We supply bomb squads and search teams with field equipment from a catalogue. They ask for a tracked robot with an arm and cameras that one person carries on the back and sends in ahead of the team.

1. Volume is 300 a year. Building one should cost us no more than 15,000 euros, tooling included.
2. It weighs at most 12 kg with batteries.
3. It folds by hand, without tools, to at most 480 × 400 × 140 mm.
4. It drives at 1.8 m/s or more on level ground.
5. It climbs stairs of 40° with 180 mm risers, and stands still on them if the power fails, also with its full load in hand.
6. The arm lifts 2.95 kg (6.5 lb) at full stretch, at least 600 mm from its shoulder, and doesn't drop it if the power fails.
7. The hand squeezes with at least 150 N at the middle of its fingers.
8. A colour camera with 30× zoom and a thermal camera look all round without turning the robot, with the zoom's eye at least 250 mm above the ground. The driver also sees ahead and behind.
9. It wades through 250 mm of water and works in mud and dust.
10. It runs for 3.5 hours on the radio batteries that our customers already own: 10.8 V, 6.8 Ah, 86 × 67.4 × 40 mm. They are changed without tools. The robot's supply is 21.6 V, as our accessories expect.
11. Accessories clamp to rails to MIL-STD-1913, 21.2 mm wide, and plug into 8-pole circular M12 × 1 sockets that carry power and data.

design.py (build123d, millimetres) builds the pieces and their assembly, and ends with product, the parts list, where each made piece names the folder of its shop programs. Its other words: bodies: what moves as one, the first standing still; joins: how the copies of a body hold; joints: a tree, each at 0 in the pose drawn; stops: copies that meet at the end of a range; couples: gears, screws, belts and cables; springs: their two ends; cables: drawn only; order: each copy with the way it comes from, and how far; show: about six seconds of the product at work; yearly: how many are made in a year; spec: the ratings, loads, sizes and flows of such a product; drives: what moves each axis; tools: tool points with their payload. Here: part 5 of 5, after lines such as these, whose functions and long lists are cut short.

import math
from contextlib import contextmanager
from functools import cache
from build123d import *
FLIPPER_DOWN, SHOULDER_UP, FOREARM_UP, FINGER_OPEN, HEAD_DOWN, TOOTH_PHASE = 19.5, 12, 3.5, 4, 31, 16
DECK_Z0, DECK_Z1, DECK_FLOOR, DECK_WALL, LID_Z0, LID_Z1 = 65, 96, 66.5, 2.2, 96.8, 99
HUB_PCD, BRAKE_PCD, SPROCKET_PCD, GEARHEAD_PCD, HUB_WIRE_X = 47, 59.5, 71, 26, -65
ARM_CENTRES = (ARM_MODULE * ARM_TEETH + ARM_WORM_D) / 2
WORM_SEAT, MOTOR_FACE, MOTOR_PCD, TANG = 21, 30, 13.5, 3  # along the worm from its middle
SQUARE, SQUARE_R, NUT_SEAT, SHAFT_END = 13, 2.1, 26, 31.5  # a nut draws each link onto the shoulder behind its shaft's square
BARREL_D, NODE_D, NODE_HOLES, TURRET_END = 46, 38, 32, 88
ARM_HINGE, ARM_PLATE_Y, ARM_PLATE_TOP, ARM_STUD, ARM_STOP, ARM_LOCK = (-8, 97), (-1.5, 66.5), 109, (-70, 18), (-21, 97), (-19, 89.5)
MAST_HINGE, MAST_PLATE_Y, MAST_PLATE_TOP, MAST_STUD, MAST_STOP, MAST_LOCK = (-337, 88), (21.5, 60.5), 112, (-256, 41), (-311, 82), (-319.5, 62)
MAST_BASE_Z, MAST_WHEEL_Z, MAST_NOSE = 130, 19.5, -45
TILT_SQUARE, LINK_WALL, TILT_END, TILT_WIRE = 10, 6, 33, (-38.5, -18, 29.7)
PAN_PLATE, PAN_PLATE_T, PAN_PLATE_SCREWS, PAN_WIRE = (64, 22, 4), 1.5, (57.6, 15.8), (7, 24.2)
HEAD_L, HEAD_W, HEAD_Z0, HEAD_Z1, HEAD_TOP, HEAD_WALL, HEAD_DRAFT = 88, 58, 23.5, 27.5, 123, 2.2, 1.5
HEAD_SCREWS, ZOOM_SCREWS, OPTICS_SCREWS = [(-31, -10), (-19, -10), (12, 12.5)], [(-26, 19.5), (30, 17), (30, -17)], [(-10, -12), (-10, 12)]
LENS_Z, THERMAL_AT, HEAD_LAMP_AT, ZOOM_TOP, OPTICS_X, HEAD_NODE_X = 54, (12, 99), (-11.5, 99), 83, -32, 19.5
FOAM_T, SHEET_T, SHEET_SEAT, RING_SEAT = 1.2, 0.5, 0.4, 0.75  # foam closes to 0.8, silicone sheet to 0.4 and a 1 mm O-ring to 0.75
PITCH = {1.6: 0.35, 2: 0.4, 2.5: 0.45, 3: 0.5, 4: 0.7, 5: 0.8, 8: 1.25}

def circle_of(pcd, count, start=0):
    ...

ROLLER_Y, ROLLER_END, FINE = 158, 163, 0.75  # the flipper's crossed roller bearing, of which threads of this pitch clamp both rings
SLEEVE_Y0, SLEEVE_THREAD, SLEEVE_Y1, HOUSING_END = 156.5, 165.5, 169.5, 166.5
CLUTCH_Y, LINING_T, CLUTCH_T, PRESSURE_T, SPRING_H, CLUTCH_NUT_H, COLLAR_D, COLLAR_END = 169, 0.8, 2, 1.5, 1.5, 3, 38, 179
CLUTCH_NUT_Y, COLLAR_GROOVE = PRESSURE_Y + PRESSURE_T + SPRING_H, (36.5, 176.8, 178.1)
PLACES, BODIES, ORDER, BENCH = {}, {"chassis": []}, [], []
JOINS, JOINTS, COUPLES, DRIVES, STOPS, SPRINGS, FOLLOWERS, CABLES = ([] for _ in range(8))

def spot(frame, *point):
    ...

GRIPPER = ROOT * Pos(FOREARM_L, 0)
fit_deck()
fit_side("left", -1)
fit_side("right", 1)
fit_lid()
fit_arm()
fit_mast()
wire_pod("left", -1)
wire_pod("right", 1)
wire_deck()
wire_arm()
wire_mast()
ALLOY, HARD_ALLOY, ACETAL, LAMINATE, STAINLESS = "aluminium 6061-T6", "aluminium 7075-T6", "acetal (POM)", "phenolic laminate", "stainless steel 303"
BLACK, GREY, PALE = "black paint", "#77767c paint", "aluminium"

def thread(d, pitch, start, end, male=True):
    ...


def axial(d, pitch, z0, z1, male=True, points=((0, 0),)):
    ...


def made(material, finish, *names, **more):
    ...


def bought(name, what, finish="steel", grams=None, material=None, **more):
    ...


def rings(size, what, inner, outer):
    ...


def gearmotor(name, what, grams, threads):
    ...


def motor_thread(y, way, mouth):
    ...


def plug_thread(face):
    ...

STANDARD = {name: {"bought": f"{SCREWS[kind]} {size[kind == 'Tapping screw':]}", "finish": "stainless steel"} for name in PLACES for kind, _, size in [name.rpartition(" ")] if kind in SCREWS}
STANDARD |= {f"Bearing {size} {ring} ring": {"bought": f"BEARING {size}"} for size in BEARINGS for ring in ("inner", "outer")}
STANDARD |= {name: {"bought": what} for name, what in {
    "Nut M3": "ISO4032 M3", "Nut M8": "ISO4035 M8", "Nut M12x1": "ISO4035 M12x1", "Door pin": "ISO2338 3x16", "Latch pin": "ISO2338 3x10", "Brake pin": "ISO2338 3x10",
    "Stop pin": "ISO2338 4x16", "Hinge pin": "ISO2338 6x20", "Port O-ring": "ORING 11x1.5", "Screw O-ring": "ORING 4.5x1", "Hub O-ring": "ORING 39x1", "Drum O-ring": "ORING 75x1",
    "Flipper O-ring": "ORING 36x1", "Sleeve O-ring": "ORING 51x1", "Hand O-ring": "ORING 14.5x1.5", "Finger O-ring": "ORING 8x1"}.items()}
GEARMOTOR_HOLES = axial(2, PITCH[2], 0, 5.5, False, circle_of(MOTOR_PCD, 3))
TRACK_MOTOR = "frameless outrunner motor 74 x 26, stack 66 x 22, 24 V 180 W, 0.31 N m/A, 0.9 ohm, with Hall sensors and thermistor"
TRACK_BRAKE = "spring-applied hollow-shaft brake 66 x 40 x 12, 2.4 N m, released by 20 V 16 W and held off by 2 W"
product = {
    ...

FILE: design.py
    # It must wade through 250 mm of water, which is to be tested. Deck, pods and hubs are shut by gaskets, O-rings and lip seals. Rails, the caps and covers of arm and mast, the mast motors' ends and the head
    # shell are bedded in sealant, and every thread but the thumb screws' is locked and sealed with compound; neither is listed as a join
    "pieces": {
        **made(ALLOY, BLACK, "Battery door", "Idler fork", "Flipper spacer", "Tip carrier", "Rail", "Lens bezel",
               "Arm bracket", "Turret cover", "Joint cover", "Joint cap", "Yaw cover", "Yaw cap", "Barrel cap", "Elbow cap", "Upper arm", "Forearm tube", "Rail sleeve",
               "Gripper camera housing"),
        **made(ALLOY, GREY, "Deck lid", "Lamp bezel", "Mast bracket", "Mast plate", "Mast clamp", "Clamp jaw", "Tilt link", "Link cover", "Tilt cap", "Tilt cover", "Head base"),
        **made("aluminium 5052-H32", GREY, "Pan plate"),
        **made(HARD_ALLOY, GREY, "Stop plate"),
        **made(ALLOY, PALE, "Idler cap", "Gripper cover", "Pan cover", "Hand bulkhead", "Hub spacer", "Stator spacer"),
        **made(ALLOY, BLACK, "Hub housing", threads=axial(40, FINE, HOUSING_END, ROLLER_END - 0.6)),
        **made(HARD_ALLOY, PALE, "Hub nut", threads=axial(40, FINE, ROLLER_END, HOUSING_END, False)),
        **made(HARD_ALLOY, BLACK, "Flipper hub", threads=axial(52, FINE, SLEEVE_THREAD + 0.5, SLEEVE_Y1 + 1) + axial(34, FINE, COLLAR_END, CLUTCH_NUT_Y - 1, False)),
        **made("stainless steel 420", "stainless steel", "Flipper sleeve", threads=axial(52, FINE, SLEEVE_Y1, SLEEVE_THREAD, False)),
        **made("stainless steel 420", "stainless steel", "Hub sleeve", "Upper finger gear", "Lower finger gear"),
        **made(STAINLESS, "stainless steel", "Clutch nut", threads=axial(34, FINE, 0, CLUTCH_NUT_H)),
        **made(ALLOY, BLACK, "Drum", threads=axial(75, 1, 98.9, 103.5, False)),
        **made(ALLOY, BLACK, "Drum cap", threads=axial(75, 1, 103.5, 98.7)),
        **made(ALLOY, GREY, "Motor plug", threads=axial(14, 0.5, 0, 3)),
        **made(HARD_ALLOY, BLACK, "Left pod", "Right pod", "Hub cap", "Arm plate", "Finger", "Wrist spindle"),
        **made(HARD_ALLOY, PALE, "Idler axle", "Hub cover", "Finger guard"),
        **made(ALLOY, GREY, "Pan housing", threads=plug_thread(MAST_NOSE + PAN_PLATE_T)),
        **made(ALLOY, GREY, "Tilt housing", threads=plug_thread(MAST_NOSE)),
        **made(HARD_ALLOY, PALE, "Tilt spindle", threads=axial(10, 0.75, 29, 22.5) + axial(10, 0.75, -LINK_WALL - 4.3, -LINK_WALL - 0.8)),
        **made(HARD_ALLOY, PALE, "Mast spindle", threads=axial(10, 0.75, 29, 22.5)),
        **made(ALLOY, GREY, "Deck tub", threads=[thread(4, PITCH[4], (*p, z), (*p, LID_Z0 - 8), False) for p, z in ((ARM_STUD, LID_Z0), (MAST_STUD, LID_Z0 - RING_SEAT))]),
        **made(HARD_ALLOY, BLACK, "Turret", threads=motor_thread(-ARM_CENTRES, 1, MOTOR_FACE + 4)),
        **made(ALLOY, BLACK, "Joint housing", threads=motor_thread(-ARM_CENTRES, 1, MOTOR_FACE + 4)),
        **made(ALLOY, BLACK, "Gripper housing", threads=motor_thread(0, -1, MOTOR_FACE + 4)),
        **made(ALLOY, PALE, "Motor mount", threads=axial(24, 1, WORM_SEAT + 3, MOTOR_FACE)),
        **made(HARD_ALLOY, BLACK, "Forearm root", threads=[thread(36, 1.5, (30, 0, 0), (21, 0, 0), False)]),
        **made(ALLOY, BLACK, "Wrist housing", threads=axial(36, 1.5, 21.5, 27.5) + axial(38, 1, 84, 77.5, False)),
        **made(ALLOY, BLACK, "Wrist nose", threads=axial(38, 1, 77.7, 82)),
        **made(ALLOY, GREY, "Mast base", threads=axial(42, 1, MAST_BASE_Z + 22, MAST_BASE_Z + 16, False)),
        **made(ALLOY, GREY, "Pan post", threads=axial(42, 1, MAST_BASE_Z + 16.5, MAST_BASE_Z + 20)),
        **made(STAINLESS, "stainless steel", "Tip axle", "Latch slide", "Wrist coupling"),
        **made(STAINLESS, "stainless steel", "Shaft nut", threads=axial(12, 1, 1.2, 5, False)),
        **made(STAINLESS, "stainless steel", "Latch stud", threads=axial(4, PITCH[4], -9, -1.3)),
        **made("stainless steel 304", "stainless steel", "Pressure ring", "Latch spring"),
        **made("stainless steel 420", "stainless steel", "Joint shaft", "Yaw shaft", threads=axial(16, 1, -12.5, -7.4) + axial(12, 1, SHAFT_END, NUT_SEAT + 1)),
        **made("alloy steel 42CrMo4", "blackened steel", "Clutch shaft"),
        **made("steel C45", "blackened steel", "Ring nut", threads=axial(16, 1, 0, 3.5, False)),
        **made("case-hardening steel 16MnCr5", "steel", "Arm worm", "Grip worm"),
        **made("case-hardening steel 16MnCr5", "blackened steel", "Arm wheel"),
        **made("steel C45", "steel", "Mast worm", "Key washer"),
        **made("phosphor bronze", "bronze", "Mast wheel"),
        **made(ACETAL, "black plastic", "Sprocket", "Idler wheel", "Tip roller"),
        **made(ACETAL, "#e4e4de plastic", "Flipper rail"),
        **made("HDPE", "#e4e4de plastic", "Skid"),
        **made(LAMINATE, "#18181a plastic", "Outer plate", "Inner plate"),
        **made(LAMINATE, "brown plastic", "Friction ring"),
        **made("TPU", "#85858a plastic", "Main track", "Flipper track"),
        **made("PC-ABS", "#807f84 plastic", "Head shell"),
        **made("silicone", "black rubber", "Lamp gasket", "Lens gasket", "Hub gasket"),
        **made("foam", "black foam", "Deck gasket", "Door gasket", "Battery pad"),
        **made("rubber NBR", "black rubber", "Finger pad"),
        **made("fabric", "black fabric", "Battery tab"),
        **made("aluminium 5052-H32", "aluminium", "Optics bracket"),
        **made("FR4", "green plastic", "Power board", "Drive board", "Node board", "Front lamp board", "Head lamp board"),
        **STANDARD,
        **rings("6808", "sealed thin-section ball bearing 6808, 40 x 52 x 7", 13, 20),
        **rings("4005", "crossed roller bearing 40 x 51 x 5, static tilting moment 90 N m", 11, 16),
        **rings("7900", "angular-contact ball bearing 7900 A, 30 degrees, 10 x 22 x 6, static thrust 4.2 kN", 4, 5),
        **rings("686", "open ball bearing 686, 6 x 13 x 3.5, static rating 440 N", 0.7, 1.2),
        **bought("Drum seal", "rotary shaft seal 55 x 63 x 5, type SD with dust lip, NBR", "black rubber", 7, "rubber NBR"),
        **bought("Mast seal", "rotary shaft seal 15 x 21 x 3, type G, NBR", "black rubber", 1, "rubber NBR"),
        **rings("689", "open ball bearing 689, 9 x 17 x 4, static rating 660 N", 1.3, 2.2),
        **bought("Pan seal", "rotary shaft seal 20 x 26 x 4, type G, NBR", "black rubber", 2, "rubber NBR"),
        **bought("Pan shim", "bearing spacer ring 12 x 15 x 2"),
        **bought("Mast shim", "bearing shim ring 10.5 x 13 x 0.5"),
        **bought("Wrist clutch ring", "tolerance ring 12 x 14 x 6, slips at 3.5 N m", "stainless steel", 0.5),
        **bought("Nut M10x0.75", "thin hexagon nut M10 x 0.75, 14 across flats, 3 high", threads=axial(10, 0.75, 0, 3, False)),
        **bought("Main track cord", "aramid tension cord 0.8, five endless turns of 888", "#c9b24a fabric", 5, "fabric"),
        **bought("Flipper track cord", "aramid tension cord 0.8, five endless turns of 788", "#c9b24a fabric", 4, "fabric"),
        **bought("Clamp screw", "flat knurled thumb screw M5 x 30", "stainless steel", threads=axial(5, PITCH[5], 0, -30)),
        **bought("Hub seal", "rotary shaft seal 45 x 52 x 4, type SD with dust lip, NBR", "black rubber", 4, "rubber NBR"),
        **bought("Joint seal", "rotary shaft seal 17 x 23 x 3, type G, NBR", "black rubber", 1, "rubber NBR"),
        **bought("Circlip 17", "shaft circlip DIN 471 17 x 1, groove 16.2 x 1.1", "blackened steel", material="spring steel"),
        **bought("Flipper clutch spring", "clutch disc spring 31.5 x 16.3 x 1.25, free height 2.15, 1860 N as fitted", "blackened steel", material="spring steel 51CrV4"),
        **bought("Arm clutch spring", "clutch disc spring 31.5 x 16.3 x 1.75, free height 2.45, 3700 N as fitted", "blackened steel", material="spring steel 51CrV4"),
        **bought("Mast clutch spring", "clutch disc spring 20 x 10.2 x 1.1, free height 1.55, 1370 N as fitted", "blackened steel", material="spring steel 51CrV4"),
        **bought("Clutch washer", "supporting ring DIN 988 S 10 x 18 x 1"),
        **bought("Finger washer", "large washer ISO 7093 M3, 3.2 x 9 x 0.8", "stainless steel"),
        **bought("Finger bush", "flanged plain bush 10 x 12 x 3.5, polymer", "black plastic", material=ACETAL),
        **bought("Thumb screw", "flat knurled thumb screw M4 x 10", "stainless steel", threads=axial(4, PITCH[4], 0, -10)),
        **bought("Ring pin", "quick-release pin 5 x 32 with sprung ball and pull ring", "stainless steel", 8),
        **bought("Ball stud", "ball stud 8 mm, M4", "stainless steel", threads=axial(4, PITCH[4], 0, -7)),
        **bought("Door screw", "flat knurled thumb screw M3 x 8", "stainless steel", threads=axial(3, PITCH[3], 0, -8)),
        **bought("Lock screw", "flat knurled thumb screw M5 x 12", "stainless steel", threads=axial(5, PITCH[5], 0, -12)),
        **bought("Port grommet", "rubber grommet for a 10 mm hole and a 4.5 mm cable", "black rubber", material="rubber"),
        **bought("Arm grommet", "rubber grommet for an 8 mm hole and a 4 mm cable", "black rubber", material="rubber"),
        **bought("Head sleeve", "rubber cable sleeve 3.8 x 5.1 x 16", "black rubber", material="rubber"),
        **bought("Gland", "cable gland M8 x 1 for 3 to 5 mm", "nickel", 5, threads=axial(8, 1, 0, -4)),
        **bought("Drive stator", TRACK_MOTOR, "copper", 315),
        **bought("Drive rotor", TRACK_MOTOR, "steel", 120),
        **bought("Track brake", TRACK_BRAKE, "blackened steel", 125),
        **bought("Track brake disc", TRACK_BRAKE, "brown plastic", 8),
        **gearmotor("Flipper gearmotor", "flat brushless motor 32 mm 24 V 15 W with Hall sensors and planetary gearhead 531:1", 260,
                    [axial(3, PITCH[3], 142, 136, False, circle_of(GEARHEAD_PCD, 4, 45)), []]),
        **gearmotor("Long gearmotor", "brushless motor 22 mm 24 V 40 W, 32 mNm at 12000 rpm, with Hall sensors and planetary gearhead 150:1", 125, [GEARMOTOR_HOLES, []]),
        **gearmotor("Short gearmotor", "brushless motor 22 mm 24 V 30 W, 24 mNm at 12000 rpm, with Hall sensors and planetary gearhead 111:1", 100, [GEARMOTOR_HOLES, []]),
        **gearmotor("Wrist gearmotor", "flat brushless motor 22 mm 24 V 8 W, 8 mNm at 10000 rpm, with Hall sensors and planetary gearhead 590:1", 90, [GEARMOTOR_HOLES, []]),
        **gearmotor("Mast gearmotor", "DC motor 13 mm 24 V 3.5 W, 2.6 mNm at 13000 rpm, with planetary gearhead 50:1", 24, [[], []]),
        **bought("Flipper encoder", "absolute ring encoder, reader 35 x 16 x 3", "green plastic", 4),
        **bought("Flipper encoder ring", "absolute ring encoder, magnet ring 30 x 16 x 2", "blackened steel", 6),
        **bought("Joint encoder", "absolute ring encoder, read head 10 x 5 x 3", "green plastic", 1),
        **bought("Joint encoder ring", "absolute ring encoder, magnet ring 18 x 12 x 2", "blackened steel", 2),
        **bought("Wrist encoder", "absolute ring encoder, curved read head 9 x 4 x 2.8", "green plastic", 1),
        **bought("Wrist encoder ring", "absolute ring encoder, magnet ring 23 x 17 x 2", "blackened steel", 2),
        **bought("Mast encoder", "absolute ring encoder, curved read head 9 x 3.6 x 2.8", "green plastic", 1),
        **bought("Mast encoder ring", "absolute ring encoder, magnet ring 15.6 x 10 x 2", "blackened steel", 1),
        **bought("Head video encoder", "H.264 video encoder 30 x 30, two cameras and their control to Ethernet, 5 V 2.5 W", "green plastic", 8),
        **bought("Gripper video encoder", "H.264 video encoder 20 x 28, one camera to Ethernet, 5 V 1 W", "green plastic", 4),
        **bought("Wrist slip ring", "through-bore slip ring 17 x 34, 2 ways 5 A and 6 for CAN and Ethernet", "black plastic", 9),
        **bought("Wrist slip ring rotor", "through-bore slip ring 17 x 34, 2 ways 5 A and 6 for CAN and Ethernet", "brass", 5),
        **bought("Hand socket", "potted blind-mate socket 11 mm, keyed, 2 poles 5 A and 6 for CAN and Ethernet", "black plastic", 2),
        **bought("Hand plug", "potted blind-mate plug 11 mm, keyed, 2 poles 5 A and 6 for CAN and Ethernet", "black plastic", 2),
        **bought("Pan slip ring", "capsule slip ring 12.5 mm, 12 ways 2 A, for Ethernet", "black plastic", 5),
        **bought("Pan slip ring rotor", "capsule slip ring 12.5 mm, 12 ways 2 A, for Ethernet", "black plastic", 3),
        **bought("Battery", "lithium-ion radio battery 10.8 V 6.8 Ah with protection and thermistor", "black plastic", 380),
        **bought("Contact block", "sprung battery contact block, 2 x 2 poles 15 A", "black plastic", 14),
        **bought("Computer", "embedded computer 85 x 56, 5 V 6 W", "green plastic", 75),
        **bought("Radio", "mesh radio module 62 x 48, 5 V 4 W", "aluminium", 55),
        **bought("Ethernet switch", "Ethernet switch module with 5 ports, 42 x 32, 5 V 1 W", "green plastic", 15),
        **bought("Drive camera", "sealed camera module 10 mm with flange, 5 V 0.5 W", "black plastic", 4),
        **bought("Gripper camera", "sealed camera module 10 mm, 5 V 0.5 W", "black plastic", 4),
        **bought("Zoom camera", "1080p block camera with 30x zoom, 5 V 4 W", "black plastic", 255,
                 threads=axial(3, PITCH[3], HEAD_Z1, HEAD_Z1 + 5, False, ZOOM_SCREWS) + axial(3, PITCH[3], ZOOM_TOP, ZOOM_TOP - 5.5, False, OPTICS_SCREWS)
                 + axial(2, PITCH[2], ZOOM_TOP + 2, ZOOM_TOP - 3, False, [(HEAD_NODE_X, side * NODE_HOLES / 2) for side in (-1, 1)])),
        **bought("Thermal core", "thermal camera core 320 x 256, 5 V 0.5 W", "black plastic", 12),
        **bought("Lamp", "white LED 3 V 0.5 W with 9 mm reflector", "#e8d9a0 plastic", 0.5),
        **bought("Lamp pane", "glass window 30 x 17 x 1.5", "clear", material="glass"),
        **bought("Lens pane", "glass window 14 x 1.5", "clear", material="glass"),
        **bought("Zoom pane", "glass window 40 x 1.5", "clear", material="glass"),
        **bought("Thermal pane", "germanium window 19 x 1.5", "#1f6b55 plastic", material="glass"),
        **bought("Head lamp pane", "glass window 21 x 21 x 1.5", "clear", material="glass"),
        **bought("Payload socket", "circular panel socket M12 x 1, 8 poles 5 A, keyed", "nickel", 9, threads=axial(12, 1, 0, -9)),
        **bought("Arm plug", "circular push-pull plug, 8 poles 5 A, keyed", "black plastic", 9),
        **bought("Mast plug", "circular push-pull plug with bend relief, 8 poles 5 A, keyed", "black plastic", 14),
        **bought("Dust cap", "rubber cap for a circular socket", "black rubber", 2, "rubber"),
        **bought("Power button", "sealed latching push switch 12 mm, 36 V 2 A", "stainless steel", 9, threads=axial(12, 1, 0, -16)),
        **bought("Whip antenna base", "folding whip antenna 300 mm with friction hinge and spring foot", "black plastic", 14, threads=axial(8, PITCH[8], 0, -10)),
        **bought("Whip antenna", "folding whip antenna 300 mm with friction hinge and spring foot", "black rubber", 48),
        **bought("Stub antenna base", "folding stub antenna 118 mm with friction hinge and spring foot", "black plastic", 14, threads=axial(8, PITCH[8], 0, -10)),
        **bought("Stub antenna", "folding stub antenna 118 mm with friction hinge and spring foot", "black rubber", 26),
    },
    "bodies": BODIES,
    "joins": JOINS,
    "joints": JOINTS,
    "stops": STOPS,
    "couples": COUPLES,
    "springs": SPRINGS,
    "drives": DRIVES,
    "tools": [{"on": "Gripper housing-1", "at": spot(GRIPPER, 100, 0, 0), "payload_kg": 2.95}],
    # Supply: each pod's two batteries in series give 21.6 V, 15 A fused, to its drive board, and through an ideal diode to the power board's bus. The power button
    # switches the bus, and the bus the drive boards' own 5 V, so that it also stops all drives and lets both track brakes fall in. Rails: 21.6 V fused at 5 A to the
    # arm's socket, 2 A to the mast's and 3 A to the payload's; 5 V 3 A from the power board to computer, radio, switch and front lamp, which the computer switches
    # and dims; 5 V 2 A on each node board. Every bridge has a shunt, by which its controller limits the current to the drive's peak. Commands go by CAN.
    # Drive boards: track motor (8.5 A, 14.5 A peak) with Hall sensors and thermistor, track brake (0.8 A, then 0.1), flipper gearmotor (1.5 A) and flipper encoder.
    # Turret node: yaw and shoulder motors (2.2 A) and encoders. Elbow node: elbow and wrist motors and encoders, accessory socket (21.6 V 0.5 A and a CAN port of its own, on the camera plug of all nodes, on other poles than the video encoders' 5 V). Gripper node, behind the wrist
    # slip ring: grip motor, whose Hall sensors count from the shut fingers, and video encoder. Head node, behind the pan slip ring: pan and tilt motors (0.3 A) and
    # encoders, lamps and video encoder. Pictures: the drive cameras go to the computer; zoom camera, thermal core and gripper camera go to their video encoders,
    # which feed them, and on by Ethernet through nodes, slip rings and sockets to the switch, whose fifth port serves the lid's socket. The worms of arm and mast lock, and need no brakes.
    "cables": CABLES,
    "order": ORDER,
    "show": [
        {"move": {"shoulder": 60, "elbow": 70, "tilt": HEAD_DOWN + 15, "left drive": -180, "right drive": -180, "left flipper": -50}, "seconds": 1.3},
        {"move": {"yaw": -70, "elbow": 200, "pan": 70, "grip": 45, "wrist": 90, "left drive": -360, "right drive": -360, "left flipper": 0}, "seconds": 1.5},
        {"move": {"shoulder": 18, "elbow": 248, "tilt": 5}, "light": True, "seconds": 1.1},
        {"move": {"grip": 8}, "seconds": 0.6},
        {"move": {"shoulder": 65, "elbow": 215, "wrist": 180, "yaw": -30, "pan": 25, "tilt": HEAD_DOWN + 20, "right flipper": -50}, "seconds": 1.3},
        {"move": {"right flipper": 0, "left drive": 0, "right drive": 0}, "seconds": 0.7},
    ],
    "spec": {"grams": 13700, "volts": 21.6, "run_hours": 3.5},
}
